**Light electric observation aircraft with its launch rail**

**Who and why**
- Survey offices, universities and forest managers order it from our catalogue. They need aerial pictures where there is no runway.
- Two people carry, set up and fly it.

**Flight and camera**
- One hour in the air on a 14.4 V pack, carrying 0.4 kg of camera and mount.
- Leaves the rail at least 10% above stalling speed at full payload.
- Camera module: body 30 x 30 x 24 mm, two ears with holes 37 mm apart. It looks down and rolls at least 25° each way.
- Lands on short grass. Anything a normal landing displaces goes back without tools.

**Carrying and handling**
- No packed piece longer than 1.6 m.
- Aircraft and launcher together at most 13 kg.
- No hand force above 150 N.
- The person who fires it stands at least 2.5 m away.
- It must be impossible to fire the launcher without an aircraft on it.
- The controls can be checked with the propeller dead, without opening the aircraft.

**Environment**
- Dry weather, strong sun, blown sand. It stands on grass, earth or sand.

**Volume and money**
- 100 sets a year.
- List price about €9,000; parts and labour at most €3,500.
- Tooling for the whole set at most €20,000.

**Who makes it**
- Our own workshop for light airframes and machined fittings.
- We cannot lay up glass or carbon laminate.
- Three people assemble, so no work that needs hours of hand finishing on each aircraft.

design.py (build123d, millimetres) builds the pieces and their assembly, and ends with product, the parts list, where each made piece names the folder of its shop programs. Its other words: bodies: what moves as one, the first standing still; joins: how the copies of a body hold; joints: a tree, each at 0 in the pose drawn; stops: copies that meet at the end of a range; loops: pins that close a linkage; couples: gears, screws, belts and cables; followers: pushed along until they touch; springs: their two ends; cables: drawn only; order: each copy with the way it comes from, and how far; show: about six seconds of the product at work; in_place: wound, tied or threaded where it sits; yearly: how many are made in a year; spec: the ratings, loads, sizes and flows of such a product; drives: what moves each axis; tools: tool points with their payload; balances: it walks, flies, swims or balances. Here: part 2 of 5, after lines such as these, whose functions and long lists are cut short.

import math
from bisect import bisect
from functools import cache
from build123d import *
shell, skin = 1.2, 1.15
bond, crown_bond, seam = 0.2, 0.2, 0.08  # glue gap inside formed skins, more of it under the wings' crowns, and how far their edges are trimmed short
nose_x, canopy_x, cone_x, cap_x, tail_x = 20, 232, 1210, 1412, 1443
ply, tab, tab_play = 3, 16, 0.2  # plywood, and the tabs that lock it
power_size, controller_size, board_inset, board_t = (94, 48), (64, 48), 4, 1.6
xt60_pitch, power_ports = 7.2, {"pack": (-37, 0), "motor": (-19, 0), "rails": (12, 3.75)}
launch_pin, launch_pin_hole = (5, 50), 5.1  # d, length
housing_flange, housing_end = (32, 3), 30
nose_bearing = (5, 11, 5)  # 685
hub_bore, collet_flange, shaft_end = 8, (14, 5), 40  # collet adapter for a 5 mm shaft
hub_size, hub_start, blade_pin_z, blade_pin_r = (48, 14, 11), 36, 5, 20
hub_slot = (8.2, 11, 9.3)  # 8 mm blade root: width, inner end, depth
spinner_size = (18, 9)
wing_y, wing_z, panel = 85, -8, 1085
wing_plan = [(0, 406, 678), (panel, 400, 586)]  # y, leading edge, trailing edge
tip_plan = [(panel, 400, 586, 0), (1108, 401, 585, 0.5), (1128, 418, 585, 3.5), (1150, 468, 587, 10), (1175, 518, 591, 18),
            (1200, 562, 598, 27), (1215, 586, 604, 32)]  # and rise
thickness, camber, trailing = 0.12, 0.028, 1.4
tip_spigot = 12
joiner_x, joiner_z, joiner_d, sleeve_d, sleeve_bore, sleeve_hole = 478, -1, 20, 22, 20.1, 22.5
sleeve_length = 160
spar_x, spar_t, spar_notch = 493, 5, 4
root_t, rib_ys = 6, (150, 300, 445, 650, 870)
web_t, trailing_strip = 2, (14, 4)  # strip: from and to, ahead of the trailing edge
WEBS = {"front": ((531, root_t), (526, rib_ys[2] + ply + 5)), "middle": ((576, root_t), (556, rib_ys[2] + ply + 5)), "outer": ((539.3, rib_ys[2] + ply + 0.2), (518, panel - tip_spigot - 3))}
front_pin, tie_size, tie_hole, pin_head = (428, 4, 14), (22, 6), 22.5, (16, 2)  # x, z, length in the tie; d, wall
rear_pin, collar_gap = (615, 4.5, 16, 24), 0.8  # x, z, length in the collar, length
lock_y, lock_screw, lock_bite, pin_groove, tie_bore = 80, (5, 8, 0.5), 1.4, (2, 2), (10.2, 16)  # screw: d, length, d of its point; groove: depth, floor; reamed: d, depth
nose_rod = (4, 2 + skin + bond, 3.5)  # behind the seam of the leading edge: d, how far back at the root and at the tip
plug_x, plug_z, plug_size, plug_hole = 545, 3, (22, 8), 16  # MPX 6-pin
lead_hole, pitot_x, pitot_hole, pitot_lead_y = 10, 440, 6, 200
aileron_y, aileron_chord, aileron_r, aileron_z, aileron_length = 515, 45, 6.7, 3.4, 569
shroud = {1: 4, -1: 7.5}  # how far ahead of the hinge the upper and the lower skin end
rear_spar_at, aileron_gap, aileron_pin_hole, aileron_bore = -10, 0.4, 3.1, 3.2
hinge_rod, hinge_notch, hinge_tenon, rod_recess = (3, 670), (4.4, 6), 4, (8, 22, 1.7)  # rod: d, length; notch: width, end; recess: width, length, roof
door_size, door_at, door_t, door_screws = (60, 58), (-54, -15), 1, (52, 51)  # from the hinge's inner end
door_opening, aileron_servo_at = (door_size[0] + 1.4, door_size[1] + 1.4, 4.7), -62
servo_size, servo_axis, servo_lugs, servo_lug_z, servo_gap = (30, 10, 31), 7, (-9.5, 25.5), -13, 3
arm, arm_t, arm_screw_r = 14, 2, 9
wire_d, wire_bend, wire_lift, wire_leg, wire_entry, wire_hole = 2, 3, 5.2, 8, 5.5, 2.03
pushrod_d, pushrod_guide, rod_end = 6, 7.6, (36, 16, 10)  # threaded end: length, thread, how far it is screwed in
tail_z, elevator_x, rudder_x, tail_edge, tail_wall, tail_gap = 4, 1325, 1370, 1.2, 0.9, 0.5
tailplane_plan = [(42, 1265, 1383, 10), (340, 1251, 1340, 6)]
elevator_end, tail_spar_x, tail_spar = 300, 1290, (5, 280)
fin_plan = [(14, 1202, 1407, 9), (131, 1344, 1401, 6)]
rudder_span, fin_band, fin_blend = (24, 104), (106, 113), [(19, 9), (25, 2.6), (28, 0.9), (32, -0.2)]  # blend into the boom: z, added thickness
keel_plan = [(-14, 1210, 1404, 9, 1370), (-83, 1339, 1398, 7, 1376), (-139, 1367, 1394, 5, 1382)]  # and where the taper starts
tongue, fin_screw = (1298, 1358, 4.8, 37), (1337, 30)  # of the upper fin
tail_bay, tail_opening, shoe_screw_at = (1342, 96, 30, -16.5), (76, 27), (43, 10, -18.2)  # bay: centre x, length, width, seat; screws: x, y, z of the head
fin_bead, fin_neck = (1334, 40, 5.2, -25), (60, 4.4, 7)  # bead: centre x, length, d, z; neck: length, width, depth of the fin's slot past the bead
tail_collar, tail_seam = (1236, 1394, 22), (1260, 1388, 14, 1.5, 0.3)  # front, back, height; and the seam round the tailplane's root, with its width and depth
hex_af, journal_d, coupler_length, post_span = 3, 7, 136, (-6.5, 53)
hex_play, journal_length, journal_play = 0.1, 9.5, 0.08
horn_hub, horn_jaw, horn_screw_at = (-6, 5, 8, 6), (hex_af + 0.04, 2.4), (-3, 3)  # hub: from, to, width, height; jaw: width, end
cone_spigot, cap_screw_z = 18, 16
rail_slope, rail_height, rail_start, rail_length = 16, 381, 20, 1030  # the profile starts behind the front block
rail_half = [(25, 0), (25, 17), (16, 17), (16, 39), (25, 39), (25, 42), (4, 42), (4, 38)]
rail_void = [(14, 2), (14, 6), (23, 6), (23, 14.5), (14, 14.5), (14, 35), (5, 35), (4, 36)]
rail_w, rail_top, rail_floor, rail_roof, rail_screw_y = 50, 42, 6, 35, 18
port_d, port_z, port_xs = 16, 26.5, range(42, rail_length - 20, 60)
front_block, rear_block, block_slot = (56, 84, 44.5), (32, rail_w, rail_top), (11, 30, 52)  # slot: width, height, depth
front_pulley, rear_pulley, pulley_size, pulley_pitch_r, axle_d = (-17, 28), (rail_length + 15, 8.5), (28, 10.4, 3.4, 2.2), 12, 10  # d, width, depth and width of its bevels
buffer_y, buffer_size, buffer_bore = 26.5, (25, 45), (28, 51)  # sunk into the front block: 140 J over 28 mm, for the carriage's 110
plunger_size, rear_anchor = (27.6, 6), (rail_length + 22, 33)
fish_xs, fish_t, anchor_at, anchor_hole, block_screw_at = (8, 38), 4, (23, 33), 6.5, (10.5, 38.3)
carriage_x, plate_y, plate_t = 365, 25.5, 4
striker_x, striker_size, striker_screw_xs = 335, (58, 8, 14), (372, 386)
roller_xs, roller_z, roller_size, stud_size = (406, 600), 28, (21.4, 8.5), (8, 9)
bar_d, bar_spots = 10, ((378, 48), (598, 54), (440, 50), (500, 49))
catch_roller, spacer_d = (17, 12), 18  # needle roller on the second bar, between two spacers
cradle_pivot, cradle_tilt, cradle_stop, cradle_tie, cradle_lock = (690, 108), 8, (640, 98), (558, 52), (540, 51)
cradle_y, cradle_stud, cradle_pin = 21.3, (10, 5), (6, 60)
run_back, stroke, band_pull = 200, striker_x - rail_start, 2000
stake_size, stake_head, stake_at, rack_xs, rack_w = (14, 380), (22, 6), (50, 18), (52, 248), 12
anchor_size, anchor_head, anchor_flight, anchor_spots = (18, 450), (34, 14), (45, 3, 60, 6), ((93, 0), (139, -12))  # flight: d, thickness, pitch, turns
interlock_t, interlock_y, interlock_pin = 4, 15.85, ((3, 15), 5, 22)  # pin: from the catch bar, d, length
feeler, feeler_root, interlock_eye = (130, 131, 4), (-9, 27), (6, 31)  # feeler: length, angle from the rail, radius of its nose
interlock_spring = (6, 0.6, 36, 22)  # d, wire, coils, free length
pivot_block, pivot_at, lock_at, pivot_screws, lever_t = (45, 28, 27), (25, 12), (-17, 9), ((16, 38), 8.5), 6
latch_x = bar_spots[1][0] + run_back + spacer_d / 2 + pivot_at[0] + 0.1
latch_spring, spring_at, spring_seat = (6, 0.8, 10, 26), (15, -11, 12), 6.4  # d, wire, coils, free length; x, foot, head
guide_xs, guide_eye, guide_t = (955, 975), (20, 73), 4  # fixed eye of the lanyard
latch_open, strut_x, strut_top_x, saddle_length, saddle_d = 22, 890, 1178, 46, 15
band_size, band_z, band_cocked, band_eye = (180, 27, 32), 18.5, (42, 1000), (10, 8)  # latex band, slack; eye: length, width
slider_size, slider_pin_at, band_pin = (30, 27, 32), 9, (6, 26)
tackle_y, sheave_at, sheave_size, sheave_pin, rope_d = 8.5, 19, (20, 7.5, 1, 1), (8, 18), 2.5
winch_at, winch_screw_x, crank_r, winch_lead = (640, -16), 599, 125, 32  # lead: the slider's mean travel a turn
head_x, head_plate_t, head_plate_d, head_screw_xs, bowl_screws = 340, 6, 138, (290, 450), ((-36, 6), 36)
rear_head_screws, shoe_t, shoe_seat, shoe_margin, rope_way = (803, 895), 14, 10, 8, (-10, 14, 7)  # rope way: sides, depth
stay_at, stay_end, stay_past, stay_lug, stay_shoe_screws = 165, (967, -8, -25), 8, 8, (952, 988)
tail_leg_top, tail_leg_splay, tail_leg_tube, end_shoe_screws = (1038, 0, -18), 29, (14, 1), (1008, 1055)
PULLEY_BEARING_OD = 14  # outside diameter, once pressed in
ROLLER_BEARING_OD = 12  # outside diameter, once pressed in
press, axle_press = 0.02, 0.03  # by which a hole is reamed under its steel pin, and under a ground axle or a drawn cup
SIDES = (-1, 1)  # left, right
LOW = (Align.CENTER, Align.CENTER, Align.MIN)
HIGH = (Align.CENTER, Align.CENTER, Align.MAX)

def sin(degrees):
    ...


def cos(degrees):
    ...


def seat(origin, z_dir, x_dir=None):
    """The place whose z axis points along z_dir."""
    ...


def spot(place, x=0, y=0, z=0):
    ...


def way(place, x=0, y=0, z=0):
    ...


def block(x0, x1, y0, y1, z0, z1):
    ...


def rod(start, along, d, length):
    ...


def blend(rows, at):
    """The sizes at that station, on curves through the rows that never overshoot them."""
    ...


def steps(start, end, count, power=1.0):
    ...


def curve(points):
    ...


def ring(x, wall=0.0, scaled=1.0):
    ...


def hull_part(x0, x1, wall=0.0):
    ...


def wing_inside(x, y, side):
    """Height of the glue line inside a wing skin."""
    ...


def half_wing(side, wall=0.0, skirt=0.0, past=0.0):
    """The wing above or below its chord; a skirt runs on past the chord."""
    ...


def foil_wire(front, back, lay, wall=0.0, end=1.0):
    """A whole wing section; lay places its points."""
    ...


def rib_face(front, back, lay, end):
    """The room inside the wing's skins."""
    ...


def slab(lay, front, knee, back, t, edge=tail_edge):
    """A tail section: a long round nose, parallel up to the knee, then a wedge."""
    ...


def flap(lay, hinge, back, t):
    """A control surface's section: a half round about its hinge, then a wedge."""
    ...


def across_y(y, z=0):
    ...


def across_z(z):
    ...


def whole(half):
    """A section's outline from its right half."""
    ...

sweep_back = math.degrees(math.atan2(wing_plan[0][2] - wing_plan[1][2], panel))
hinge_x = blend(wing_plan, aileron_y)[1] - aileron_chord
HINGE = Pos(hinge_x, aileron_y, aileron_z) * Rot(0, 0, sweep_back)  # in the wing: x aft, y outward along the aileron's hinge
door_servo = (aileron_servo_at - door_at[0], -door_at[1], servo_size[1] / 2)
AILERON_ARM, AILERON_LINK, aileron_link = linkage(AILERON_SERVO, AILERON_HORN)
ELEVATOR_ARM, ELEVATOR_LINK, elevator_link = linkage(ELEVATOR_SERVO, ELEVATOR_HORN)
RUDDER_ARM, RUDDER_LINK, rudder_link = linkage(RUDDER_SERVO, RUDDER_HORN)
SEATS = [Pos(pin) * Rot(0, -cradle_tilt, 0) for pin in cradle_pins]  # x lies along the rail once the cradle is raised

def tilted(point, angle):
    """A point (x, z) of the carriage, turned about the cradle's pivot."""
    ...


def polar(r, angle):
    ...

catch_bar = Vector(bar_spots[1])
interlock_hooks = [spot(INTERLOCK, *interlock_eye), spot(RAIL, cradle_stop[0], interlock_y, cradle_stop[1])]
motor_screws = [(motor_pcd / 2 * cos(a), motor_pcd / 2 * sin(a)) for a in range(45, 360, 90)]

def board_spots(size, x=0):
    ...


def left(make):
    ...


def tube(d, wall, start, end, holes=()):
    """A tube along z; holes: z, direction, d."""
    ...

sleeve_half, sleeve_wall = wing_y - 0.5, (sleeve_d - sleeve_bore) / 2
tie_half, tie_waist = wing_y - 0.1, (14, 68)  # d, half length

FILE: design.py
def make_root_tie():
    with BuildPart() as tie:
        add(tube(*tie_size, -tie_half, tie_half))
        add(tube(tie_size[0] + 2, (tie_size[0] + 2 - tie_waist[0]) / 2, -tie_waist[1], tie_waist[1]), mode=Mode.SUBTRACT)  # its ends stay thick for the locks' threads
        for side in SIDES:
            add([rod((0, 0, side * tie_half), (0, 0, -side), *tie_bore), rod((0, 0, side * lock_y), (0, 1, 0), lock_screw[0], tie_size[0])], mode=Mode.SUBTRACT)
    return tie.part


def make_centre_sleeve():
    return tube(sleeve_d, sleeve_wall, -sleeve_half, sleeve_half)


def make_wing_sleeve():
    return tube(sleeve_d, sleeve_wall, 0, sleeve_length)


def make_sleeve_plug():
    return tube(joiner_d, 0, 0, ply)  # keeps the joiner in the middle


# ---- Drive
def turned(profile):
    """A piece turned about z from its half section (r, z)."""
    with BuildPart() as part:
        with BuildSketch(Plane.XZ):
            Polygon(*profile, align=None)
        revolve(axis=Axis.Z)
    return part.part


pin_r = tie_bore[0] / 2 - 0.04
groove_start = lock_y - wing_y - lock_bite - lock_screw[2] / 2
groove_profile = [(pin_r, groove_start), (pin_r - pin_groove[0], groove_start + pin_groove[0]), (pin_r - pin_groove[0], groove_start + sum(pin_groove)), (pin_r, groove_start + sum(pin_groove))]
pin_profile = [(0, -front_pin[2]), (pin_r - 0.8, -front_pin[2]), (pin_r, 0.8 - front_pin[2]), (pin_r, root_t), (pin_head[0] / 2, root_t), (pin_head[0] / 2, root_t + pin_head[1]),
               (0, root_t + pin_head[1])]


def make_front_root_pin():
    return turned([*pin_profile[:3], *groove_profile, *pin_profile[3:]])  # its head lies behind the root rib


housing_seat, housing_bore = housing_end - nose_bearing[2], nose_bearing[1] - 0.01  # the bearing is pressed in
housing_profile = [(4.5, ply), (housing_flange[0] / 2, ply), (housing_flange[0] / 2, ply + housing_flange[1]), (7.5, ply + housing_flange[1]), (7.5, housing_end - 0.5),
                   (7, housing_end), (5.8, housing_end), (housing_bore / 2, housing_end - 0.3), (housing_bore / 2, housing_seat), (4.5, housing_seat)]


def make_bearing_housing():
    with BuildPart() as housing:
        add(turned(housing_profile))
        with Locations([(x, y, ply + housing_flange[1]) for x, y in motor_screws]):
            Hole(1.7, housing_flange[1])
    return housing.part


def make_prop_hub():
    long, wide, high = hub_size
    with BuildPart() as hub:
        with BuildSketch():
            RectangleRounded(long, wide, 2)
        extrude(amount=high)
        with BuildSketch(), Locations([(side * (hub_slot[1] + 10), 0) for side in SIDES]):
            RectangleRounded(20, hub_slot[0], 2.5)
        extrude(amount=hub_slot[2], mode=Mode.SUBTRACT)
        with Locations((0, 0, high)):
            Hole(hub_bore / 2)
        with BuildSketch(Plane.XZ), Locations([(side * blade_pin_r, blade_pin_z) for side in SIDES]):
            Circle((3 - press) / 2)
        extrude(amount=wide, both=True, mode=Mode.SUBTRACT)
    return hub.part


spinner_nose = [(spinner_size[0] / 2, 1), (7.4, 5.8), (3.8, spinner_size[1])]  # start, middle and end of its arc
spinner_bores = (3.4, 6, 5)  # through, counterbore, seat


def make_spinner():
    through, counterbore, floor = spinner_bores
    with BuildPart() as spinner:
        with BuildSketch(Plane.XZ):
            with BuildLine():
                ThreePointArc(*spinner_nose)
                Polyline(spinner_nose[2], (0, spinner_size[1]), (0, 0), (spinner_size[0] / 2, 0), spinner_nose[0])
            make_face()
        revolve(axis=Axis.Z)
        with Locations((0, 0, spinner_size[1])):
            CounterBoreHole(through / 2, counterbore / 2, spinner_size[1] - floor)
    return spinner.part


# ---- Wing
def aileron_bay(ahead, past=aileron_gap):
    """What is cut away for the aileron, from that far ahead of its hinge to that far past its end."""
    return HINGE * block(-ahead, 100, -aileron_gap, arm_t + aileron_length + past, -40, 40)


def wing_skin(side):
    space = block(0, 1000, -1, panel - seam, side * seam, side * 100)
    return (half_wing(side) & space) - half_wing(side, skin, 3, 1) - aileron_bay(shroud[side], 10)


@cache
def make_right_upper_skin():
    with BuildPart() as upper:
        add(wing_skin(1))
    return upper.part


@cache
def make_lower_skin():
    with BuildPart() as lower:
        add(wing_skin(-1))
        with BuildSketch(Plane(HINGE)), Locations(door_at):  # servo door
            RectangleRounded(*door_opening)
        extrude(amount=-30, mode=Mode.SUBTRACT)
    return lower.part


pitot_flat, pitot_top = 2, 10
pitot_at = (pitot_x, rib_ys[0] + ply + pitot_flat + 0.1)


def make_right_lower_skin():
    with BuildPart() as lower:
        add(make_lower_skin())
        add(rod((*pitot_at, 0), (0, 0, -1), pitot_hole, 20), mode=Mode.SUBTRACT)  # pitot mast
    return lower.part


def make_left_upper_skin():
    return left(make_right_upper_skin)


def make_left_lower_skin():
    return left(make_lower_skin)


def rear_spar_x(y):
    return hinge_x + rear_spar_at / cos(sweep_back) - (y - aileron_y) * sin(sweep_back) / cos(sweep_back)


def web_x(name, y):
    (x0, y0), (x1, y1) = WEBS[name]
    return x0 + (x1 - x0) * (y - y0) / (y1 - y0)


def mid_height(x, y):
    return (wing_inside(x, y, 1) + wing_inside(x, y, -1)) / 2


def lead_spot(y):
    """Where the wing's leads cross the rib at y."""
    x = spar_x + spar_t + 14
    return x, mid_height(x, y)


def rib(y, t=ply):
    """A rib as x and z."""
    front, back = blend(wing_plan, y + t)
    end = 0.92 if y < aileron_y else (rear_spar_x(y + t) - ply / 2 - 0.1 - front) / (back - front)
    with BuildPart() as part:
        with BuildSketch():
            add(rib_face(front, back, Vector, end))
            if y < sleeve_length:
                with Locations((joiner_x, joiner_z - wing_z)):
                    Circle(sleeve_d / 2 + 0.1, mode=Mode.SUBTRACT)
            if y:
                with Locations((spar_x + spar_t / 2, wing_inside(spar_x, y + t, 1) - spar_notch)):
                    Rectangle(spar_t + tab_play, 40, align=(Align.CENTER, Align.MAX), mode=Mode.SUBTRACT)
                crossed = [(web_x(name, y + t / 2), web_t) for name, ends in WEBS.items() if ends[0][1] < y < ends[1][1]]
                for x, thick in crossed + ([(rear_spar_x(y + t / 2), ply)] if y < aileron_y else []):  # halved into them
                    with Locations((x, mid_height(x, y))):
                        Rectangle(thick + 2.5 * tab_play, 40, align=(Align.CENTER, Align.MAX), mode=Mode.SUBTRACT)
                with Locations(lead_spot(y)):
                    Circle(lead_hole / 2, mode=Mode.SUBTRACT)
                with Locations((blend(wing_plan, y)[0] + nose_rod[2] + nose_rod[0] / 2 + 0.1, 0)):
                    Rectangle(20, 20, align=(Align.MAX, Align.CENTER), mode=Mode.SUBTRACT)
                with Locations((front + 38, 5.5)):
                    SlotOverall(30, 9, rotation=4, mode=Mode.SUBTRACT)
            else:
                for at, r in ((front_pin, pin_r), (rear_pin, 2.5)):
                    with Locations(at[:2]):
                        Circle(r + 0.05, mode=Mode.SUBTRACT)
                with Locations((plug_x, plug_z)):
                    Rectangle(plug_size[0] + tab_play, plug_size[1] + tab_play, mode=Mode.SUBTRACT)
        extrude(amount=t / 2, both=True)
    return part.part


def make_root_rib():
    return rib(0, root_t)


def make_sleeve_rib():
    return rib(rib_ys[0])


def make_inner_rib():
    return rib(rib_ys[1])


def make_servo_rib():
    return rib(rib_ys[2])


def make_middle_rib():
    return rib(rib_ys[3])


def make_outer_rib():
    return rib(rib_ys[4])


nose_ends = [Vector(blend(wing_plan, y)[0] + back, y) for y, back in zip((root_t + 0.5, panel - tip_spigot - 0.5), nose_rod[1:])]
nose_length = round((nose_ends[1] - nose_ends[0]).length)


def make_leading_edge():
    return tube(nose_rod[0], 0, 0, nose_length)  # both skins are bonded onto it


def make_main_spar():
    ys = steps(root_t, panel - tip_spigot - 0.3, 6)
    edge = {side: [(y, side * min(side * wing_inside(x, y, side) for x in (spar_x, spar_x + spar_t))) for y in ys] for side in SIDES}
    edge[1] = [(y, z - crown_bond) for y, z in edge[1]]
    with BuildPart() as spar:  # as y and z
        with BuildSketch():
            add(Face(Wire([curve(edge[-1]), Edge.make_line(edge[-1][-1], edge[1][-1]), curve(edge[1][::-1]), Edge.make_line(edge[1][0], edge[-1][0])])))
            with Locations((root_t, edge[1][0][1] + crown_bond + 0.02)):  # a land that sets the upper skin's height
                Rectangle(15, 5, align=(Align.MIN, Align.MAX))
            with Locations([(y + ply / 2, wing_inside(spar_x, y + ply, 1) - spar_notch) for y in rib_ys]):
                Rectangle(ply + tab_play, 10, align=(Align.CENTER, Align.MIN), mode=Mode.SUBTRACT)
            with Locations((pitot_lead_y, 7)):
                Circle(lead_hole / 2, mode=Mode.SUBTRACT)
        extrude(amount=spar_t / 2, both=True)
    return spar.part


def hinge_height(u, v, side):
    """Height of the glue line above the hinge, u behind it and v along it."""
    at = spot(HINGE, u, v)
    return wing_inside(at.X, at.Y, side) - aileron_z


aileron_middle = arm_t + aileron_length / 2


def web_place(start, end):
    """x runs along a web, y up."""
    run = Vector(end) - Vector(start)
    return seat(Vector(start), (run.Y, -run.X, 0), run)


def web(start, end, t, holes=()):
    """A strip that stands between both skins, with a notch for each rib that it crosses. Holes: y, z, width, height, radius."""
    (x0, y0), (x1, y1) = start, end
    length = math.dist(start, end)
    x_at, along = (lambda y: x0 + (x1 - x0) * (y - y0) / (y1 - y0)), (lambda y: length * (y - y0) / (y1 - y0))
    edge = {side: [(along(y), side * (min(side * wing_inside(x_at(y) + u * t / 2, y, side) for u in SIDES) - web_ease[side])) for y in steps(y0, y1, 6)] for side in SIDES}
    with BuildPart() as part:
        with BuildSketch():
            add(Face(Wire([curve(edge[-1]), Edge.make_line(edge[-1][-1], edge[1][-1]), curve(edge[1][::-1]), Edge.make_line(edge[1][0], edge[-1][0])])))
            for y in rib_ys:
                if y0 < y < y1 and (y < aileron_y or x_at(y) < rear_spar_x(y) - ply):
                    with Locations((along(y + ply / 2), mid_height(x_at(y + ply / 2), y))):
                        Rectangle(ply + 2.5 * tab_play, 20, align=(Align.CENTER, Align.MIN), mode=Mode.SUBTRACT)
            for y, z, wide, high, radius in holes:
                with Locations((along(y), z)):
                    RectangleRounded(wide, high, radius, mode=Mode.SUBTRACT) if radius else Rectangle(wide, high, mode=Mode.SUBTRACT)
        extrude(amount=t / 2, both=True)
    return part.part


web_ease, web_lead = {1: 0, -1: -0.02}, (40, 6)  # the wing's lead crosses the front web: y, z
servo_way = (545, 10.3)  # above the aileron servo only a strip of the outer web runs on, under the upper skin: y where the whole web starts, z of the strip's underside
rear_spar_ends = [(rear_spar_x(y), y) for y in (root_t + 0.2, panel - tip_spigot - 6)]


def make_rear_spar():
    return web(*rear_spar_ends, ply, [(spot(HINGE, rear_spar_at, aileron_middle).Y, aileron_z, ply + tab_play, hinge_tenon + tab_play, 0)])


def make_front_web():
    return web(*WEBS["front"], web_t, [(*web_lead, 30, lead_hole, 4)])


def make_middle_web():
    return web(*WEBS["middle"], web_t)


def make_outer_web():
    end, roof = servo_way
    return web(*WEBS["outer"], web_t, [(end - 60, roof - 15, 120, 30, 4)])


TRAILING = Pos(wing_plan[0][2], 0, 0) * Rot(0, 0, sweep_back)  # in the wing: x aft, y outward along its trailing edge
trailing_span = (root_t + 2, aileron_y - 1)
trailing_section = [(-u, wing_inside(*tuple(spot(TRAILING, -u, aileron_y / 2))[:2], side)) for side in SIDES for u in trailing_strip[::-side]]


def make_trailing_edge():
    with BuildPart() as strip:  # both skins are bonded onto it
        with BuildSketch():
            Polygon(*trailing_section, align=None)
        extrude(amount=(trailing_span[1] - trailing_span[0]) / 2, both=True)
    return strip.part


def make_pivot_rib():
    us = steps(rear_spar_at + ply / 2 + 0.1, 28, 4)
    edge = {side: [(u, hinge_height(u, -aileron_gap, side)) for u in us] for side in SIDES}
    with BuildPart() as pivot:  # the aileron's inner bearing
        with BuildSketch():
            add(Face(Wire([curve(edge[-1]), Edge.make_line(edge[-1][-1], edge[1][-1]), curve(edge[1][::-1]), Edge.make_line(edge[1][0], edge[-1][0])])))
            Circle(aileron_pin_hole / 2, mode=Mode.SUBTRACT)
        extrude(amount=ply / 2, both=True)
    return pivot.part


def make_hinge_lug():
    with BuildPart() as lug:  # the aileron's middle bearing, tenoned into the rear spar
        with BuildSketch():
            Circle(4)
            Rectangle(-rear_spar_at - ply / 2, 8, align=(Align.MAX, Align.CENTER))
            with Locations((rear_spar_at, 0)):
                Rectangle(ply, hinge_tenon)
            Circle(aileron_pin_hole / 2, mode=Mode.SUBTRACT)
        extrude(amount=ply / 2, both=True)
    return lug.part


rod_start = (rib_ys[2] + ply + 0.3 - aileron_y) / cos(sweep_back)  # along the hinge
rod_stop, rod_lead = rod_start + hinge_rod[1] + 2.6, 0.5


def make_hinge_rod():
    with BuildPart() as part:
        Cylinder(hinge_rod[0] / 2, hinge_rod[1], align=LOW)
        chamfer(part.edges().filter_by(GeomType.CIRCLE), rod_lead)
    return part.part


def aileron_section():
    """Outline and hollows of the aileron's profile, about the hinge."""
    nose = [(aileron_r * cos(a), aileron_r * sin(a)) for a in steps(80, 270, 16)]
    outline = [*nose, (aileron_chord, -aileron_z - trailing), (aileron_chord, -aileron_z + trailing)]
    fan = lambda r, start, end: [(r * cos(a), r * sin(a)) for a in steps(start, end, 8)]
    return outline, [fan(5.9, 95, 265) + fan(2.4, 258, 102), [(0.5, -5.9), (41, -4.2), (41, -2), (0.5, 5.9), *fan(2.4, 78, -78)]]


def make_aileron():
    outline, hollows = aileron_section()
    with BuildPart() as aileron:
        with BuildSketch():
            with BuildLine():
                ThreePointArc(outline[0], outline[8], outline[16])
                Polyline(*outline[16:], outline[0])
            make_face()
            for hollow in hollows:
                Polygon(*hollow, align=None, mode=Mode.SUBTRACT)
            Circle(aileron_bore / 2, mode=Mode.SUBTRACT)
        extrude(amount=aileron_length / 2, both=True)
        with BuildSketch(Plane.XZ), Locations((hinge_notch[1] - 10, 0)):  # for the hinge lug
            RectangleRounded(20, hinge_notch[0], 2.1)
        extrude(amount=10, both=True, mode=Mode.SUBTRACT)
    return aileron.part


def make_aileron_horn():
    outline, _ = aileron_section()
    with BuildPart() as horn:  # closes the aileron's inner end
        with BuildSketch():
            with BuildLine():
                ThreePointArc(outline[0], outline[6], outline[12])
                Polyline(outline[12], (-3.5, -arm))
                ThreePointArc((-3.5, -arm), (0, -arm - 3.5), (3.5, -arm))
                Polyline((3.5, -arm), (12, -6.2), *outline[17:], outline[0])
            make_face()
            Circle(aileron_pin_hole / 2, mode=Mode.SUBTRACT)
            with Locations((0, -arm)):
                Circle(wire_hole / 2, mode=Mode.SUBTRACT)
        extrude(amount=arm_t / 2, both=True)
    return horn.part


door_spots = [(u * door_screws[0] / 2, v * door_screws[1] / 2) for u in SIDES for v in SIDES]


def make_door_frame():
    with BuildPart() as part:
        with BuildSketch():
            RectangleRounded(door_size[0] + 8, door_size[1] + 16, 4)
            RectangleRounded(door_size[0] - 16, door_size[1] - 14, 2, mode=Mode.SUBTRACT)
        extrude(amount=2)
        with BuildSketch():  # rib from boss to boss
            Rectangle(door_screws[0] + 2.5, door_screws[1] + 2.5)
            Rectangle(door_screws[0] - 2.5, door_screws[1] - 2.5, mode=Mode.SUBTRACT)
        extrude(amount=7)
        with Locations(*door_spots):
            Cylinder(3, 7, align=LOW)
            Cylinder(0.85, 7, align=LOW, mode=Mode.SUBTRACT)
    return part.part


def make_servo_door():
    with BuildPart() as door:
        with BuildSketch():
            RectangleRounded(*door_size, 4)
            with Locations(*door_spots, *[(door_servo[0] + x, door_servo[1] + servo_lug_z) for x in servo_lugs]):
                Circle(1.2, mode=Mode.SUBTRACT)
            with Locations((door_servo[0], door_servo[1] + arm_t / 2)):
                SlotOverall(18, 4, mode=Mode.SUBTRACT)
        extrude(amount=door_t / 2, both=True)
    return door.part


def tip_wire(y, wall=0.0, end=1.0):
    front, back, rise = blend(tip_plan, y)
    return foil_wire(front + 2 * wall, back, across_y(y, rise), wall, end)


@cache
def make_right_tip():
    front, back = blend(wing_plan, panel)
    start, end = panel - tip_spigot, tip_plan[-1][0]
    with BuildPart() as tip:
        add(Solid.make_loft([tip_wire(y) for y in steps(panel, end, 12)]))
        add(Solid.extrude(rib_face(front, back, across_y(start), 0.68), (0, tip_spigot + 0.5, 0)))
        with BuildSketch(Plane.XY.offset(-4)), Locations((front + 26, panel + 19)):  # skid under the corner
            Ellipse(19, 5)
            Rectangle(40, 10, align=(Align.CENTER, Align.MAX), mode=Mode.SUBTRACT)
        revolve(axis=Axis((0, panel + 19, -4), (1, 0, 0)))
        add(Solid.make_loft([tip_wire(y, 1.2, 0.66) for y in steps(panel + 2, panel + 85, 8)]) - HINGE * block(-5, 20, 0, 700, -20, 4), mode=Mode.SUBTRACT)
        with BuildSketch(Plane.XZ.offset(-start)), Locations((front + 66, 4.6)):  # the hollow is open to the wing
            Ellipse(50, 7)
        extrude(amount=-tip_spigot - 4, mode=Mode.SUBTRACT)
        add([aileron_bay(shroud[-1]), block(0, front + 10, 0, panel, -20, 20)], mode=Mode.SUBTRACT)
        add(rod(spot(HINGE, y=aileron_length), way(HINGE, y=1), 3.3, 80), mode=Mode.SUBTRACT)  # the aileron's outer bearing
        with BuildSketch(Plane(HINGE).offset(rod_recess[2])), Locations((0, rod_stop + rod_recess[0] / 2)):
            RectangleRounded(*rod_recess[:2], 3, align=(Align.CENTER, Align.MAX))
        extrude(amount=-15, mode=Mode.SUBTRACT)
        add(rod(spot(HINGE, 0, rod_stop, rod_recess[2]), (0, 0, 1), 1.7, 7), mode=Mode.SUBTRACT)
    return tip.part


def make_left_tip():
    return left(make_right_tip)


# ---- Linkages
def link(length, both_ends=True):
    """Wire with its ends bent the same way; the origin lies on the first leg, at the underside of the servo's arm."""
    tip = wire_lift - wire_leg
    with BuildPart() as wire:
        with BuildLine():
            FilletPolyline((0, 0, tip), (0, 0, wire_lift), (length, 0, wire_lift), *([(length, 0, tip)] if both_ends else []), radius=wire_bend)
        with BuildSketch(Plane.XY.offset(tip)):
            Circle(wire_d / 2)
        sweep()
    return wire.part


def make_aileron_link():
    return link(aileron_link)

def make_rod_end():
    return link(rod_end[0], False)  # a turn of its M2 thread moves the neutral by 1.6 degrees


pushrod_start, pushrod_thread = rod_end[0] - rod_end[2], (rod_end[1], rod_end[1] + 2)  # tapped, drilled


def pushrod(length):
    """Of the boom's own material."""
    with BuildPart() as part:
        add(tube(pushrod_d, 0, pushrod_start, length - pushrod_start))
        for z, side in ((pushrod_start, 1), (length - pushrod_start, -1)):
            add(tapped((0, 0, z), (0, 0, side), wire_d, *pushrod_thread), mode=Mode.SUBTRACT)
    return part.part


def make_elevator_pushrod():
    return pushrod(elevator_link)


def make_rudder_pushrod():
    return pushrod(rudder_link)


def hexagon(play=0.0):
    with BuildSketch() as sketch:
        RegularPolygon((hex_af + play) / 2, 6, major_radius=False)
    return sketch.sketch.face()


def horn_outlines():
    """The whole horn's, and its hub's."""
    start, end, wide, _ = horn_hub
    with BuildSketch() as hub, Locations(((start + end) / 2, 0)):
        RectangleRounded(end - start, wide, 1)
    with BuildSketch() as outline:
        add(hub.sketch)
        Polygon((end - 1, -wide / 2), (arm, -3), (arm, 3), (end - 1, wide / 2), align=None)
        with Locations((arm, 0)):
            Circle(3)
    return outline.sketch.face(), hub.sketch.face()


def make_tail_horn():
    (outline, hub), (x, z), half = horn_outlines(), horn_screw_at, horn_hub[2] / 2
    with BuildPart() as horn:  # its open jaw goes onto the hexagon where that already lies in its journals, and a screw clamps it there
        extrude(outline, arm_t)
        extrude(hub, horn_hub[3])
        with BuildSketch():
            with Locations((horn_jaw[1], 0)):
                RectangleRounded(arm, horn_jaw[0], 1.3, align=(Align.MAX, Align.CENTER))
            with Locations((arm, 0)):
                Circle(wire_hole / 2)
        extrude(amount=horn_hub[3], mode=Mode.SUBTRACT)
        add([rod((x, 0, z), (0, side, 0), d, half) for side, d in zip(SIDES, (2.4, 2))], mode=Mode.SUBTRACT)
    return horn.part


def make_journal():
    with BuildPart() as journal:  # runs in a reamed bore of the tail cone
        Cylinder((journal_d - journal_play) / 2, journal_length, align=LOW)
        chamfer(journal.edges().filter_by(GeomType.CIRCLE).sort_by(Axis.Z)[-1], 0.4)
        extrude(hexagon(hex_play / 2), journal_length, mode=Mode.SUBTRACT)
    return journal.part


def hex_bar(length):
    with BuildPart() as bar:
        extrude(hexagon(), length)
    return bar.part


def make_elevator_coupler():
    return hex_bar(coupler_length)


def make_rudder_post():
    return hex_bar(post_span[1] - post_span[0])


def make_tail_spar():
    return tube(tail_spar[0], 0, -tail_spar[1] / 2, tail_spar[1] / 2)


# ---- Tail
tail_collar_y = tailplane_plan[0][0]
shoe_spots = [(tail_bay[0] + u * shoe_screw_at[0], v * shoe_screw_at[1]) for u in SIDES for v in SIDES]


def tail_collar_body(wall):
    front, back, high = tail_collar
    rows = [(8, 14), (tail_collar_y - 3 - wall, 0), (tail_collar_y - wall, -2.5)]
    wires = []
    for y, more in rows:
        with BuildSketch() as outline, Locations(((front + back - more) / 2, -tail_z)):
            SlotOverall(back - front + more + min(more, 0) - 2 * wall, high + 2 * min(more, 0) - 2 * wall)
        wires.append(seat((0, y, 0), (0, 1, 0), (1, 0, 0)) * outline.sketch.wire())
    return Solid.make_loft(wires, ruled=True)


def make_tail_cone():
    spigot, bore = (Face(ring(cone_x, shell + bond + wall)) for wall in (0, shell))
    bay_x, long, wide, floor = tail_bay
    front, back, high, line, deep = tail_seam
    with BuildPart() as cone:
        add(hull_part(cone_x + 0.2, cap_x))
        add(Solid.extrude(Pos(-cone_spigot, 0, 0) * spigot, (cone_spigot + 1, 0, 0)))
        add(tail_collar_body(0))
        add(tail_collar_body(0).mirror(Plane.XZ))
        add(block(tongue[0], tongue[1], -tongue[2] / 2, tongue[2] / 2, 16, tongue[3]))
        with BuildPart(mode=Mode.SUBTRACT):  # the room for horns and pushrods
            add(hull_part(cone_x + 2, cap_x + 1, shell))
            add(Solid.extrude(Pos(-cone_spigot - 1, 0, 0) * bore, (cone_spigot + 5, 0, 0)))
            add(tail_collar_body(shell))
            add(tail_collar_body(shell).mirror(Plane.XZ))
            for side in SIDES:
                add(rod((tail_spar_x, side * 26, tail_z), (0, side, 0), tail_spar[0] + 4, 20), mode=Mode.SUBTRACT)
                add(rod((elevator_x, side * 32, tail_z), (0, side, 0), journal_d + 4, 20), mode=Mode.SUBTRACT)
                add(block(cap_x - 8, cap_x + 1, -3, 3, side * (cap_screw_z - 3), side * 30), mode=Mode.SUBTRACT)
            add(rod((rudder_x, 0, 14), (0, 0, 1), journal_d + 4, 20), mode=Mode.SUBTRACT)
            add(block(bay_x - long / 2 - 2, bay_x + long / 2 + 2, -30, 30, -30, floor + 2), mode=Mode.SUBTRACT)  # frame of the shoe
            add([rod((x, y, floor), (0, 0, 1), 6, 5) for x, y in shoe_spots], mode=Mode.SUBTRACT)
        with BuildSketch(Plane.XY.offset(floor)), Locations((bay_x, 0)):
            RectangleRounded(long + 0.4, wide + 0.4, 4.2)
        extrude(amount=-10, mode=Mode.SUBTRACT)
        with BuildSketch(Plane.XY.offset(floor)):
            with Locations((bay_x, 0)):
                RectangleRounded(*tail_opening, 4)
            with Locations(*shoe_spots):
                Circle(0.85)
        extrude(amount=7, mode=Mode.SUBTRACT)
        with BuildSketch(*(Plane.XZ.offset(side * tail_collar_y) for side in SIDES)), Locations(((front + back) / 2, tail_z)):
            SlotOverall(back - front, high)
            SlotOverall(back - front - 2 * line, high - 2 * line, mode=Mode.SUBTRACT)
        extrude(amount=deep, both=True, mode=Mode.SUBTRACT)
        add(rod((tail_spar_x, -50, tail_z), (0, 1, 0), tail_spar[0] + 0.2, 100), mode=Mode.SUBTRACT)
        add(rod((elevator_x, -50, tail_z), (0, 1, 0), journal_d, 100), mode=Mode.SUBTRACT)
        add(rod((rudder_x, 0, 0), (0, 0, 1), journal_d, 40), mode=Mode.SUBTRACT)
        for side in SIDES:
            add(rod((cap_x, 0, side * cap_screw_z), (-1, 0, 0), 1.7, 9), mode=Mode.SUBTRACT)
        add(rod((fin_screw[0], -5, fin_screw[1]), (0, 1, 0), 1.7, 10), mode=Mode.SUBTRACT)
    return cone.part


def fin_rail(play, more=0):
    """The neck that carries the bead; its ends slope, so that a drag lifts the fin off."""
    (x, _, d, z), (long, wide, _) = fin_bead, fin_neck
    side_view = [(x + u * (long / 2 + play + rise), 0, level) for u, rise, level in ((-1, 7, z + 7), (1, 7, z + 7), (1, 0, z - more), (-1, 0, z - more))]
    return Pos(0, -wide / 2 - play, 0) * Solid.extrude(Face(Wire.make_polygon(side_view)), (0, wide + 2 * play, 0))


def make_tail_shoe():
    (bay_x, long, wide, floor), (x, bead, d, z) = tail_bay, fin_bead
    with BuildPart() as part:
        with BuildSketch(Plane.XY.offset(floor)), Locations((bay_x, 0)):
            RectangleRounded(long, wide, 4)
        extrude(amount=-10)
        add(hull_part(bay_x - long, cap_x), mode=Mode.INTERSECT)
        add(fin_rail(0))
        add(rod((x - bead / 2, 0, z), (1, 0, 0), d, bead))
        with BuildSketch(Plane.XY.offset(floor)), Locations((bay_x, 0)):
            RectangleRounded(tail_opening[0], wide - 10, 4)
        extrude(amount=-2.2, mode=Mode.SUBTRACT)
        with Locations([seat((u, v, shoe_screw_at[2] - 5), (0, 0, -1)) for u, v in shoe_spots]):
            CounterBoreHole(1.2, 2.4, 5)
    return part.part


def dome(wall):
    angles = steps(0, 80, 8)
    return Solid.make_loft([Pos((tail_x - cap_x - wall) * sin(a), 0, 0) * ring(cap_x, wall, cos(a)) for a in angles])


def make_tail_cap():
    with BuildPart() as cap:
        add(dome(0))
        with BuildPart(mode=Mode.SUBTRACT):
            add(Pos(-0.3, 0, 0) * dome(1.6))
            for side in SIDES:
                add(block(cap_x - 1, tail_x, -4, 4, side * (cap_screw_z - 4), side * 30), mode=Mode.SUBTRACT)
        for side in SIDES:
            add(rod((cap_x, 0, side * cap_screw_z), (1, 0, 0), 2.4, 5), mode=Mode.SUBTRACT)
            add(rod((cap_x + 2.5, 0, side * cap_screw_z), (1, 0, 0), 5, 30), mode=Mode.SUBTRACT)
            for x, d in ((tail_x - 23, 7), (tail_x - 13, 5)):  # outlets for the cooling air
                add(rod((x, 0, 0), (0, side, 0), d, 30), mode=Mode.SUBTRACT)
        add(rod((tail_x - 8, 0, 0), (1, 0, 0), 10, 10), mode=Mode.SUBTRACT)
    return cap.part


def tail_surface(plan, across, hinge, stations, wall=0.0):
    """A tailplane or fin, or with a wall the room inside it ahead of the hinge."""
    wires = []
    for at in stations:
        front, back, t = blend(plan, at)
        knee = hinge - t / 2 - 2 if wall else hinge
        wires.append(slab(across(at), front + 10 * wall, knee, knee if wall else back, t - 2 * wall))
    return Solid.make_loft(wires, ruled=True)


def flap_room(plan, across, hinge, span):
    """What a control surface needs, with its gap."""
    wires = []
    for at in span:
        lay, nose = across(at), hinge - blend(plan, at)[2] / 2 - tail_gap
        wires.append(Wire.make_polygon([lay(nose, -10), lay(nose + 100, -10), lay(nose + 100, 10), lay(nose, 10)]))
    return Solid.make_loft(wires, ruled=True)


def make_tailplane():
    root, tip = (row[0] for row in tailplane_plan)
    with BuildPart() as plane:
        add(tail_surface(tailplane_plan, across_y, elevator_x, (root, tip)))
        with BuildPart(mode=Mode.SUBTRACT):
            add(tail_surface(tailplane_plan, across_y, elevator_x, (root - 1, tip - 3), tail_wall))
            add(block(tail_spar_x - 4, tail_spar_x + 4, 0, tail_spar[1] / 2 + 3, -10, 10), mode=Mode.SUBTRACT)
        add(flap_room(tailplane_plan, across_y, elevator_x, (root - 1, elevator_end + tail_gap)), mode=Mode.SUBTRACT)
        add(rod((tail_spar_x, 0, 0), (0, 1, 0), tail_spar[0] + 0.2, tail_spar[1] / 2 + 5), mode=Mode.SUBTRACT)
        add(rod((elevator_x, elevator_end, 0), (0, 1, 0), 2.3, 8), mode=Mode.SUBTRACT)
    return plane.part


def make_elevator():
    root, hollows = tail_collar_y + tail_gap, []
    for y in (root - 1, elevator_end - 15):
        _, back, t = blend(tailplane_plan, y)
        run = (back - elevator_x) / (t - tail_edge) * 2  # chord for each mm of half thickness
        high, end = t / 2 - 5.5 / run - tail_wall, elevator_x + (t / 2 - tail_wall - 0.4) * run
        hollows.append(Wire.make_polygon([(elevator_x + 5.5, y, -high), (end, y, -0.4), (end, y, 0.4), (elevator_x + 5.5, y, high)]))
    with BuildPart() as elevator:
        add(Solid.make_loft([flap(across_y(y), elevator_x, *blend(tailplane_plan, y)[1:]) for y in (root, elevator_end)], ruled=True))
        add(Solid.make_loft(hollows, ruled=True), mode=Mode.SUBTRACT)
        extrude(seat((elevator_x, root, 0), (0, 1, 0), (0, 0, -1)) * hexagon(hex_play), coupler_length / 2 - root + 0.5, mode=Mode.SUBTRACT)
        add(rod((elevator_x, elevator_end, 0), (0, -1, 0), 2.1, 6), mode=Mode.SUBTRACT)
    return elevator.part


def fin_socket():
    """The slot for the cone's tongue, and the way of the screw through it from the left."""
    at = Vector(fin_screw[0], 0, fin_screw[1])
    return [block(tongue[0] - 0.2, tongue[1] + 0.2, -tongue[2] / 2 - 0.15, tongue[2] / 2 + 0.15, 0, tongue[3] + 0.5),
            rod(at - Vector(0, 10, 0), (0, 1, 0), 2.4, 20), rod(at - Vector(0, 3.8, 0), (0, -1, 0), 5, 5)]


def make_upper_fin():
    root, top = (row[0] for row in fin_plan)
    band, foot = [], []
    for z, more in zip(steps(*fin_band, 2), (0.4, 2.2, 0.4)):
        front, back, t = blend(fin_plan, z)
        band.append(slab(across_z(z), front - 0.4, rudder_x, back + 0.3, t + more, tail_edge + more))
    for z, more in fin_blend:
        front, _, t = blend(fin_plan, z)
        foot.append(slab(across_z(z), front - more, rudder_x, rudder_x, t + more))
    with BuildPart() as fin:
        add(tail_surface(fin_plan, across_z, rudder_x, (root, top)))
        add(Solid.make_loft(band, ruled=True))
        add(Solid.make_loft(foot, ruled=True))
        with Locations(Pos(fin_plan[1][2], 0, top - 1) * Rot(0, -5, 0)):  # the tip rises aft
            Box(200, 20, 20, align=LOW, mode=Mode.SUBTRACT)
        with BuildPart(mode=Mode.SUBTRACT):
            add(tail_surface(fin_plan, across_z, rudder_x, (root - 1, rudder_span[1] - 4), tail_wall))
            add(block(tongue[0] - 2, tongue[1] + 2, -10, 10, 0, tongue[3] + 2), mode=Mode.SUBTRACT)
        add(hull_part(cone_x - 30, cap_x, -bond), mode=Mode.SUBTRACT)
        add(block(0, cone_x + 4, -20, 20, 0, top), mode=Mode.SUBTRACT)
        add(flap_room(fin_plan, across_z, rudder_x, (root - 1, rudder_span[1] + tail_gap)), mode=Mode.SUBTRACT)
        add(fin_socket(), mode=Mode.SUBTRACT)
        add(rod((rudder_x, 0, rudder_span[1]), (0, 0, 1), 2.3, 8), mode=Mode.SUBTRACT)
    return fin.part


def make_rudder():
    root, top = rudder_span
    with BuildPart() as rudder:
        add(Solid.make_loft([flap(across_z(z), rudder_x, *blend(fin_plan, z)[1:]) for z in rudder_span], ruled=True))
        extrude(seat((rudder_x, 0, root), (0, 0, 1), (0, 1, 0)) * hexagon(hex_play), post_span[1] - root + 0.5, mode=Mode.SUBTRACT)
        add(rod((rudder_x, 0, top), (0, 0, -1), 2.1, 6), mode=Mode.SUBTRACT)
    return rudder.part


def make_lower_fin():
    (x, bead, d, z), (long, _, deep) = fin_bead, fin_neck
    with BuildPart() as fin:
        add(Solid.make_loft([slab(across_z(level), front, knee, back, t) for level, front, back, t, knee in keel_plan], ruled=True))
        with BuildPart(mode=Mode.SUBTRACT):
            add(Solid.make_loft([slab(across_z(level + 1), front + 10 * tail_wall, knee, knee, t - 2 * tail_wall) for level, front, _, t, knee in keel_plan[:2]], ruled=True))
            add(block(x - long / 2 - 6, x + long / 2 + 6, -10, 10, 0, z - deep - 1.5), mode=Mode.SUBTRACT)
        add(hull_part(cone_x - 30, cap_x, -0.1), mode=Mode.SUBTRACT)
        add(fin_rail(0.1, 0.2), mode=Mode.SUBTRACT)
        with BuildSketch(Plane.YZ.offset(x)), Locations((0, z)):  # the sides of this slot are the jaws, with barbs of 0.3
            SlotCenterPoint((0, (d / 2 - deep) / 2), (0, 0), d + 0.1)
        extrude(amount=long / 2 - 2, both=True, mode=Mode.SUBTRACT)
    return fin.part


def circuit_board(size, leads=()):
    with BuildPart() as board:
        with BuildSketch():
            RectangleRounded(*size, 3)
            with Locations(*board_spots(size)):
                Circle(1.6, mode=Mode.SUBTRACT)
            for x, y in leads:  # holes for the heavy leads
                with Locations([(x, y + pole * xt60_pitch / 2) for pole in SIDES]):
                    Circle(2.25, mode=Mode.SUBTRACT)
        extrude(amount=board_t)
    return board.part


def make_power_board():
    return circuit_board(power_size, (power_ports["pack"], power_ports["motor"]))


def make_flight_controller():
    return circuit_board(controller_size)


# ---- Rail
def floor_screws(xs):
    return [(x, side * rail_screw_y) for x in xs for side in SIDES]


pivot_holes = [(x - pivot_at[0], side * pivot_screws[1]) for x in pivot_screws[0] for side in SIDES]
rail_floor_holes = floor_screws((fish_xs[1], *head_screw_xs, winch_screw_x, *rear_head_screws, *stay_shoe_screws, end_shoe_screws[0], *rack_xs))
pivot_spots = [(at + x, y) for at in (latch_x, strut_x) for x, y in pivot_holes]
guide_spots = [(x, pivot_screws[1]) for x in guide_xs]
rail_top_holes = pivot_spots + guide_spots

block_screws = [(side * block_screw_at[0], block_screw_at[1]) for side in SIDES]
end_thread, block_thread = (12, 14), (9, 12)  # tapped, drilled


def tapped(at, along, d, thread, drilled):
    """A blind tapped hole: the thread, and the tapping drill's depth below it."""
    return [rod(at, along, d, thread), rod(at, along, d - {2: 0.4, 4: 0.7, 5: 0.8, 8: 1.2, 12: 1.8}[d], drilled)]


def make_rail():
    with BuildPart() as rail:
        with BuildSketch(Plane.YZ.offset(rail_start)):
            Polygon(*whole(rail_half), align=None)
            Polygon(*whole(rail_void), align=None, mode=Mode.SUBTRACT)  # room for the band
        extrude(amount=rail_length - rail_start)
        with BuildSketch(Plane.XZ), Locations([(x, port_z) for x in port_xs]):
            Circle(port_d / 2)
        extrude(amount=rail_w, both=True, mode=Mode.SUBTRACT)
        with Locations([(x, y, rail_floor) for x, y in rail_floor_holes]):
            Cylinder(2.5, rail_floor, align=HIGH, mode=Mode.SUBTRACT)
        with Locations([(x, y, rail_top) for x, y in rail_top_holes]):
            Cylinder(2, rail_top - rail_roof, align=HIGH, mode=Mode.SUBTRACT)
        for y, z in block_screws:
            add(tapped((rail_start, y, z), (1, 0, 0), 4, *end_thread), mode=Mode.SUBTRACT)
    return rail.part


front_chamfer, pocket_r, rear_pocket, front_axle = 12, 4.2, (30.5, 24), 22  # pocket: length, depth
front_pocket, dead_end = (-15, 34, 52, 11), (3, 8, 12)  # under the front block: x, length, width, depth; the rope's hole, and the knot's seat: d, depth
rear_hollow = (33.5, 28, 12, 16)  # in the rear block, behind the rail's bore: z, width, height, depth
axle_depth, block_counterbore = (front_block[1] + front_axle) / 2, (7.5, 26)  # the front axle stops on the floor of its hole, 1.5 short of both buffers' bores
front_outline = whole([(front_block[1] / 2 - front_chamfer, 0), (front_block[1] / 2, front_chamfer), (front_block[1] / 2, front_block[2])])


def make_front_block():
    long, wide, _ = front_block
    with BuildPart() as part:
        with BuildSketch(Plane.YZ.offset(rail_start)):
            Polygon(*front_outline, align=None)
        extrude(amount=-long)
        with BuildSketch(Plane.YZ.offset(rail_start)), Locations((0, front_pulley[1])):  # pocket of the pulley
            RectangleRounded(*block_slot[:2], pocket_r + 1)
        extrude(amount=-block_slot[2], mode=Mode.SUBTRACT)
        with BuildSketch(), Locations((front_pocket[0], 0)):
            RectangleRounded(*front_pocket[1:3], 8)
        extrude(amount=front_pocket[3], mode=Mode.SUBTRACT)
        add(rod((front_pulley[0], wide / 2, front_pulley[1]), (0, -1, 0), axle_d - axle_press, axle_depth), mode=Mode.SUBTRACT)
        for side in SIDES:
            add(rod((rail_start, side * buffer_y, roller_z), (-1, 0, 0), *buffer_bore), mode=Mode.SUBTRACT)
            add(tapped((fish_xs[0], side * rail_screw_y, 0), (0, 0, 1), 5, *block_thread), mode=Mode.SUBTRACT)
        with Locations([seat((rail_start - long, y, z), (-1, 0, 0)) for y, z in block_screws]):  # these take the carriage's blow into the rail
            CounterBoreHole(2.25, block_counterbore[0] / 2, block_counterbore[1])
    return part.part


def make_rear_block():
    long, wide, high = rear_block
    with BuildPart() as part:
        add(block(rail_length, rail_length + long, -wide / 2, wide / 2, 0, high))
        with BuildSketch(), Locations((rail_length, tackle_y)):  # pocket of the pulley
            RectangleRounded(2 * rear_pocket[0], block_slot[0], pocket_r)
        extrude(amount=rear_pocket[1], mode=Mode.SUBTRACT)
        add(rod((rear_pulley[0], -wide / 2, rear_pulley[1]), (0, 1, 0), axle_d - axle_press, wide), mode=Mode.SUBTRACT)
        with BuildSketch(Plane.YZ.offset(rail_length)), Locations((0, rear_hollow[0])):
            RectangleRounded(*rear_hollow[1:3], pocket_r)
        extrude(amount=rear_hollow[3], mode=Mode.SUBTRACT)
        with Locations(seat((rail_length + long, -tackle_y, band_z), (1, 0, 0))):  # the winch's rope ends here
            CounterBoreHole(dead_end[0] / 2, dead_end[1] / 2, dead_end[2])
        add(rod((rear_anchor[0], -wide / 2, rear_anchor[1]), (0, 1, 0), anchor_hole, wide), mode=Mode.SUBTRACT)  # eye of the rear anchor line
        for side in SIDES:
            add(tapped((end_shoe_screws[1], side * rail_screw_y, 0), (0, 0, 1), 5, *block_thread), mode=Mode.SUBTRACT)
    return part.part


def make_fish_plate():
    with BuildPart() as plate:
        with BuildSketch():
            with Locations((anchor_at[0], 0)):
                RectangleRounded(fish_xs[1] - fish_xs[0] + 14, rail_w, 5)
                SlotCenterToCenter(2 * anchor_at[1], 18, rotation=90)  # anchor eyes
                with Locations([(0, side * anchor_at[1]) for side in SIDES]):
                    Circle(anchor_hole / 2, mode=Mode.SUBTRACT)
            with Locations(*floor_screws(fish_xs)):
                Circle(2.75, mode=Mode.SUBTRACT)
        extrude(amount=fish_t)
    return plate.part


pulley_bore, pulley_groove = PULLEY_BEARING_OD - axle_press, (4, pulley_pitch_r - 1.5)  # width, root radius
sheave_bore, sheave_groove = sheave_pin[0] + 0.1, (2.65, tackle_y - rope_d / 2)
axle_lead = 0.5


def grooved_wheel(size, bore, groove):
    rim, half = size[0] / 2, size[1] / 2
    outline = [(bore / 2, -half), (rim - size[2], -half), (rim, size[3] - half), (rim, -groove[0] / 2), (groove[1], -groove[0] / 2)]
    return turned(outline + [(r, -z) for r, z in reversed(outline)])


def make_pulley():
    return grooved_wheel(pulley_size, pulley_bore, pulley_groove)


def make_sheave():
    return grooved_wheel(sheave_size, sheave_bore, sheave_groove)


def axle(length):
    with BuildPart() as part:  # the needles run on it
        Cylinder(axle_d / 2, length)
        chamfer(part.edges().filter_by(GeomType.CIRCLE), axle_lead)
    return part.part


def make_front_axle():
    return axle(front_axle)


def make_rear_axle():
    return axle(rear_block[1])


def make_plunger():
    with BuildPart() as plunger:  # spreads the striker's blow over the buffer's whole face; its chamfer leads
        Cylinder(plunger_size[0] / 2, plunger_size[1], align=LOW)
        chamfer(plunger.edges().filter_by(GeomType.CIRCLE).sort_by(Axis.Z)[-1], 0.5)
    return plunger.part


rack_t, clip_wall = 8, 1.8


def make_stake_rack():
    clips = [(stake_at, stake_size[0] / 2), *((at, anchor_size[0] / 2) for at in anchor_spots)]
    beam = [(rail_w / 2 + 8, 0), *((y, z - r - 3) for (y, z), r in clips[1:])]
    with BuildPart() as rack:  # as y and z, with a clip for the stake and for each anchor
        with BuildSketch():
            Polygon((2 - rail_w / 2, 0), (2 - rail_w / 2, -rack_t), (rail_screw_y + 6, -rack_t), (stake_at[0], -rack_t - 4), *((y + 3, z - 5) for y, z in beam[1:]),
                    (beam[2][0] + 3, beam[2][1]), *beam[::-1], align=None)
            for (y, z), r in clips:
                mouth = r - 0.5
                with Locations((y, z)):
                    Rectangle(6, max(z + 6, r + 4), align=(Align.CENTER, Align.MAX))
                    Circle(r + clip_wall)
                    Circle(r + 0.05, mode=Mode.SUBTRACT)
                    Polygon((-mouth, 0), (mouth, 0), (mouth, r / 2), (r + 3, r + 3), (-r - 3, r + 3), (-mouth, r / 2), align=None, mode=Mode.SUBTRACT)
        extrude(amount=rack_w / 2, both=True)
        add([rod((side * rail_screw_y, 0, 0), (0, -1, 0), 5.5, rack_t) for side in SIDES], mode=Mode.SUBTRACT)
    return rack.part


def make_band_slider():
    long, wide, high = slider_size
    with BuildPart() as slider:  # about the pin that takes band and rope
        add(block(slider_pin_at - long, slider_pin_at, -wide / 2, wide / 2, -high / 2, high / 2))
        chamfer(slider.edges(), 1)
        add(block(-11, slider_pin_at, -7.5, 7.5, -11, 11), mode=Mode.SUBTRACT)
        add(rod((0, -wide / 2, 0), (0, 1, 0), band_pin[0] + 0.1, wide), mode=Mode.SUBTRACT)
        add(rod((0, 0, 0), (-1, 0, 0), 10, long), mode=Mode.SUBTRACT)
    return slider.part


fork_end, fork_slot, fork_root = rail_length - band_cocked[1], (band_eye[1] + 1, sheave_size[1] + 0.5), 6  # slots: for the band's eye, for the sheave
fork_side = [(-slider_pin_at, slider_size[2] / 2), (4, slider_size[2] / 2), (fork_end, sheave_pin[1] / 2 - 1.5)]


def make_sheave_slider():
    with BuildPart() as slider:  # about the band's pin
        with BuildSketch(Plane.XZ):
            Polygon(*fork_side, *((x, -z) for x, z in reversed(fork_side)), align=None)
            with Locations((fork_root, 0)):
                RectangleRounded(2 * fork_end, fork_slot[1], 3.2, align=(Align.MIN, Align.CENTER), mode=Mode.SUBTRACT)
            Circle((band_pin[0] - press) / 2, mode=Mode.SUBTRACT)
        extrude(amount=slider_size[1] / 2, both=True)
        with BuildSketch():
            with Locations((slider_pin_at, 0)):
                RectangleRounded(4 * slider_pin_at, fork_slot[0], pocket_r, align=(Align.MAX, Align.CENTER))
            with Locations((sheave_at, 0)):
                Circle((sheave_pin[0] - press) / 2)
        extrude(amount=slider_size[2], both=True, mode=Mode.SUBTRACT)
    return slider.part


# ---- Carriage
cradle_slot, plate_bottom, cradle_bottom, cradle_lock_hole = launch_pin[0] + 0.4, 18, rail_top + 1.5, cradle_pin[0] + 0.1
carriage_holes = [*((x, roller_z) for x in (*roller_xs, *striker_screw_xs)), *bar_spots]
cradle_stud_spots = (cradle_pivot, cradle_stop)
horn_z = 79  # carriage and cradle reach back over the latch's safety pin


def make_carriage_plate():
    (px, pz), (lx, lz), end = cradle_pivot, tilted(cradle_lock, cradle_tilt), bar_spots[1][0] + 11
    with BuildPart() as plate:
        with BuildSketch():
            Polygon((carriage_x, plate_bottom), (end, plate_bottom), (end, horn_z), (end + 25, horn_z + 1), (px + 3, pz - 9.5), (px, pz + 10), (end - 5, pz - 2), (lx - 4, lz + 8),
                    (lx - 34, 57), (carriage_x, 57), align=None)
            with Locations(cradle_pivot):
                Circle(10)
            with Locations((striker_x, roller_z)):  # with the striker, this nose runs into the buffer
                Rectangle(striker_size[0], striker_size[2], align=(Align.MIN, Align.CENTER))
            with BuildSketch(mode=Mode.SUBTRACT) as windows:
                Polygon((450, 27), (490, 27), (490, 48), (450, 48), align=None)
                Polygon((510, 27), (586, 27), (586, 86), (552, 73), (552, 41), (510, 41), align=None)
                fillet(windows.vertices(), 4)
            with Locations(*carriage_holes, *cradle_stud_spots):
                Circle(2.6, mode=Mode.SUBTRACT)
            with Locations(cradle_lock, (lx, lz)):
                Circle(cradle_lock_hole / 2, mode=Mode.SUBTRACT)
        extrude(amount=plate_t / 2, both=True)
    return plate.part


def make_cradle_plate():
    front, rear = (lambda u, w, at=at: (spot(at, u, 0, w).X, spot(at, u, 0, w).Z) for at in SEATS)
    (px, pz), r, u0 = cradle_pivot, cradle_slot / 2, (launch_pin[0] + 0.1 - cradle_slot) / 2
    stops = [Vector(cradle_stop), Vector(tilted(cradle_stop, -cradle_tilt))]
    with BuildPart() as plate:  # the front pin lies under a steep lip, the rear pin against a tall backstop; both leave forward
        with BuildSketch():
            Polygon(front(-24, -r), front(-22, -12), (500, 57), (530, cradle_bottom), (568, cradle_bottom), (590, horn_z - 7), (606, horn_z + 1), (px - 45, horn_z + 1), (px + 4, pz - 10),
                    (px, pz + 11), (600, pz + 4), rear(16, 9.5), rear(u0 + r, 9.5), rear(u0 + r, 0), rear(u0, -r), rear(-20, -r), rear(-22, -12),
                    front(22, 2), front(12, 9.5), front(3, 9.5), front(-4, r), front(u0, r), front(u0, -r), align=None)
            with Locations(cradle_pivot):
                Circle(11)
                Circle(cradle_stud[0] / 2 + 0.05, mode=Mode.SUBTRACT)
            with Locations(front(u0, 0), rear(u0, 0)):
                Circle(r, mode=Mode.SUBTRACT)
            with BuildSketch(mode=Mode.SUBTRACT) as windows:
                Polygon((432, 72), (468, 69), (468, 89), (432, 80), align=None)
                Polygon((478, 68), (566, 62), (586, 100), (550, 108), (478, 91), align=None)
                fillet(windows.vertices(), 3)
            with Locations((stops[0] + stops[1]) / 2):  # its ends stop the cradle, lowered and raised
                SlotOverall((stops[1] - stops[0]).length + cradle_stud[0] + 0.1, cradle_stud[0] + 0.6, rotation=-(stops[1] - stops[0]).get_signed_angle(Vector(1, 0), Vector(0, 0, 1)), mode=Mode.SUBTRACT)
            with Locations(cradle_lock):
                Circle(cradle_lock_hole / 2, mode=Mode.SUBTRACT)
        extrude(amount=plate_t / 2, both=True)
        with Locations((*cradle_tie, plate_t / 2)):
            CounterSinkHole(2.75, countersink_d / 2, counter_sink_angle=90)
    return plate.part


def make_right_cradle_plate():
    with BuildPart() as plate:
        add(make_cradle_plate().mirror(Plane.XY))
    return plate.part


def make_cradle_stud():
    return tube(cradle_stud[0], (cradle_stud[0] - 5) / 2, 0, cradle_stud[1])


long_stud = (cradle_stud[0], 13)


def make_interlock_stud():
    return tube(long_stud[0], (long_stud[0] - 5) / 2, 0, long_stud[1])  # stops the cradle, and beyond it the interlock, whose spring is hooked on it


def make_interlock():
    (pin_at, pin_d, _), (length, angle, nose), root = interlock_pin, feeler, Vector(feeler_root)
    pin, stud, tip = Vector(pin_at), Vector(cradle_stop) - catch_bar, polar(length, angle)
    finger = stud + stud.normalized().rotate(Axis.Z, 90) * (long_stud[0] / 2 + nose)
    knee = Vector(0, finger.Y - 8)
    with BuildPart() as lever:  # about the catch bar, at its stop
        with BuildSketch():
            Circle(spacer_d / 2 - 0.5)
            Polygon((-8, 0), (pin.X + 3, 4), (pin.X + 3, interlock_eye[1] - 6), (interlock_eye[0] + 3, interlock_eye[1]), knee, root + Vector(-3, 0), align=None)
            for start, end, r in ((root, tip, nose), (root, knee, 3), (knee, finger, nose)):
                with Locations((start + end) / 2):
                    SlotCenterPoint((0, 0), (end - start) / 2, 2 * r)
            with BuildSketch(mode=Mode.SUBTRACT):  # the pin's way: an arc about the bar, so that a pull on the lanyard cannot turn the lever
                Circle(pin.length + pin_d / 2 + 0.5)
                Circle(spacer_d / 2 - 0.5, mode=Mode.SUBTRACT)
                with Locations((pin.X - pin_d / 2 - 1, 0)):
                    Rectangle(20, 20, align=(Align.MIN, Align.MIN), mode=Mode.INTERSECT)
            Circle(spacer_bore / 2, mode=Mode.SUBTRACT)
            with Locations(interlock_eye):
                Circle(1, mode=Mode.SUBTRACT)
        extrude(amount=interlock_t / 2, both=True)
    return lever.part


spring_run = interlock_hooks[1] - interlock_hooks[0]
spring_span = (3.5, spring_run.length - long_stud[0] / 2)  # its hooks reach on to the eye and round the stud


def make_interlock_spring():
    return tube(*interlock_spring[:2], 0, round(spring_span[1] - spring_span[0], 1))


def make_striker():
    with BuildPart() as striker:  # runs in the rail's channel
        with BuildSketch():
            with Locations((striker_x, roller_z)):
                Rectangle(striker_size[0], striker_size[2], align=(Align.MIN, Align.CENTER))
            with Locations([(x, roller_z) for x in striker_screw_xs]):
                Circle(2.5, mode=Mode.SUBTRACT)
        extrude(amount=striker_size[1] / 2, both=True)
    return striker.part


bar_thread, bar_core = (10, 13), 4.2  # tapped, drilled; the steel bars are drilled through


def tapped_bar(half):
    with BuildPart() as bar:
        Cylinder(bar_d / 2, 2 * half)
        for side in SIDES:
            add(tapped((0, 0, side * half), (0, 0, -side), 5, *bar_thread), mode=Mode.SUBTRACT)
    return bar.part


def make_cross_bar():
    with BuildPart() as bar:
        add(tapped_bar(plate_y))
        Cylinder(bar_core / 2, 2 * plate_y, mode=Mode.SUBTRACT)
    return bar.part


def make_cradle_bar():
    return tapped_bar(cradle_y)


spacer_bore, spacer_length = bar_d + 0.1, plate_y - catch_roller[1] / 2 - 0.2
short_spacer = plate_y - interlock_y - interlock_t / 2 - 0.2


def make_bar_spacer():
    return tube(spacer_d, (spacer_d - spacer_bore) / 2, 0, spacer_length)  # meets the latch's block when the carriage is let back


def make_interlock_spacer():
    return tube(spacer_d, (spacer_d - spacer_bore) / 2, 0, short_spacer)  # one on each side of the lever


def make_roller_stud():
    return tube(stud_size[0], (stud_size[0] - 5) / 2, 0, stud_size[1])


roller_bore = ROLLER_BEARING_OD - 0.1


def make_roller():
    with BuildPart() as roller:
        Cylinder(roller_size[0] / 2, roller_size[1], align=LOW)
        chamfer(roller.edges().filter_by(GeomType.CIRCLE), 0.5)
        Hole(roller_bore / 2)
    return roller.part


# ---- Latch and strut
pivot_d, lock_hole, pivot_slot, pivot_floor, pivot_counterbore = 6, 5.2, lever_t + 0.5, 2, (7.5, 3.4)
eye_r = pivot_at[1] - pivot_floor - 0.05
lanyard_eye, catch_bias = (4, 32), 1.2  # the catch is an arc about a point that far above the pivot: the load holds it shut, and 115 N on the lanyard open it
hook_top, hook_pin = 22, (bar_spots[1][0] + run_back - latch_x + interlock_pin[0][0], interlock_pin[0][1])


def make_pivot_block():
    long, wide, high = pivot_block
    with BuildPart() as part:  # about its pivot
        add(block(-pivot_at[0], long - pivot_at[0], -wide / 2, wide / 2, -pivot_at[1], high - pivot_at[1]))
        add(block(-long, long, -pivot_slot / 2, pivot_slot / 2, pivot_floor - pivot_at[1], high), mode=Mode.SUBTRACT)
        add(rod((0, -wide / 2, 0), (0, 1, 0), pivot_d - press, wide), mode=Mode.SUBTRACT)
        add(rod((lock_at[0], -wide / 2, lock_at[1]), (0, 1, 0), lock_hole, wide), mode=Mode.SUBTRACT)
        with Locations([(x, y, high - pivot_at[1]) for x, y in pivot_holes]):
            CounterBoreHole(2.25, pivot_counterbore[0] / 2, pivot_counterbore[1])
        add(rod((spring_at[0], 0, spring_at[1]), (0, 0, 1), spring_seat, high), mode=Mode.SUBTRACT)
    return part.part
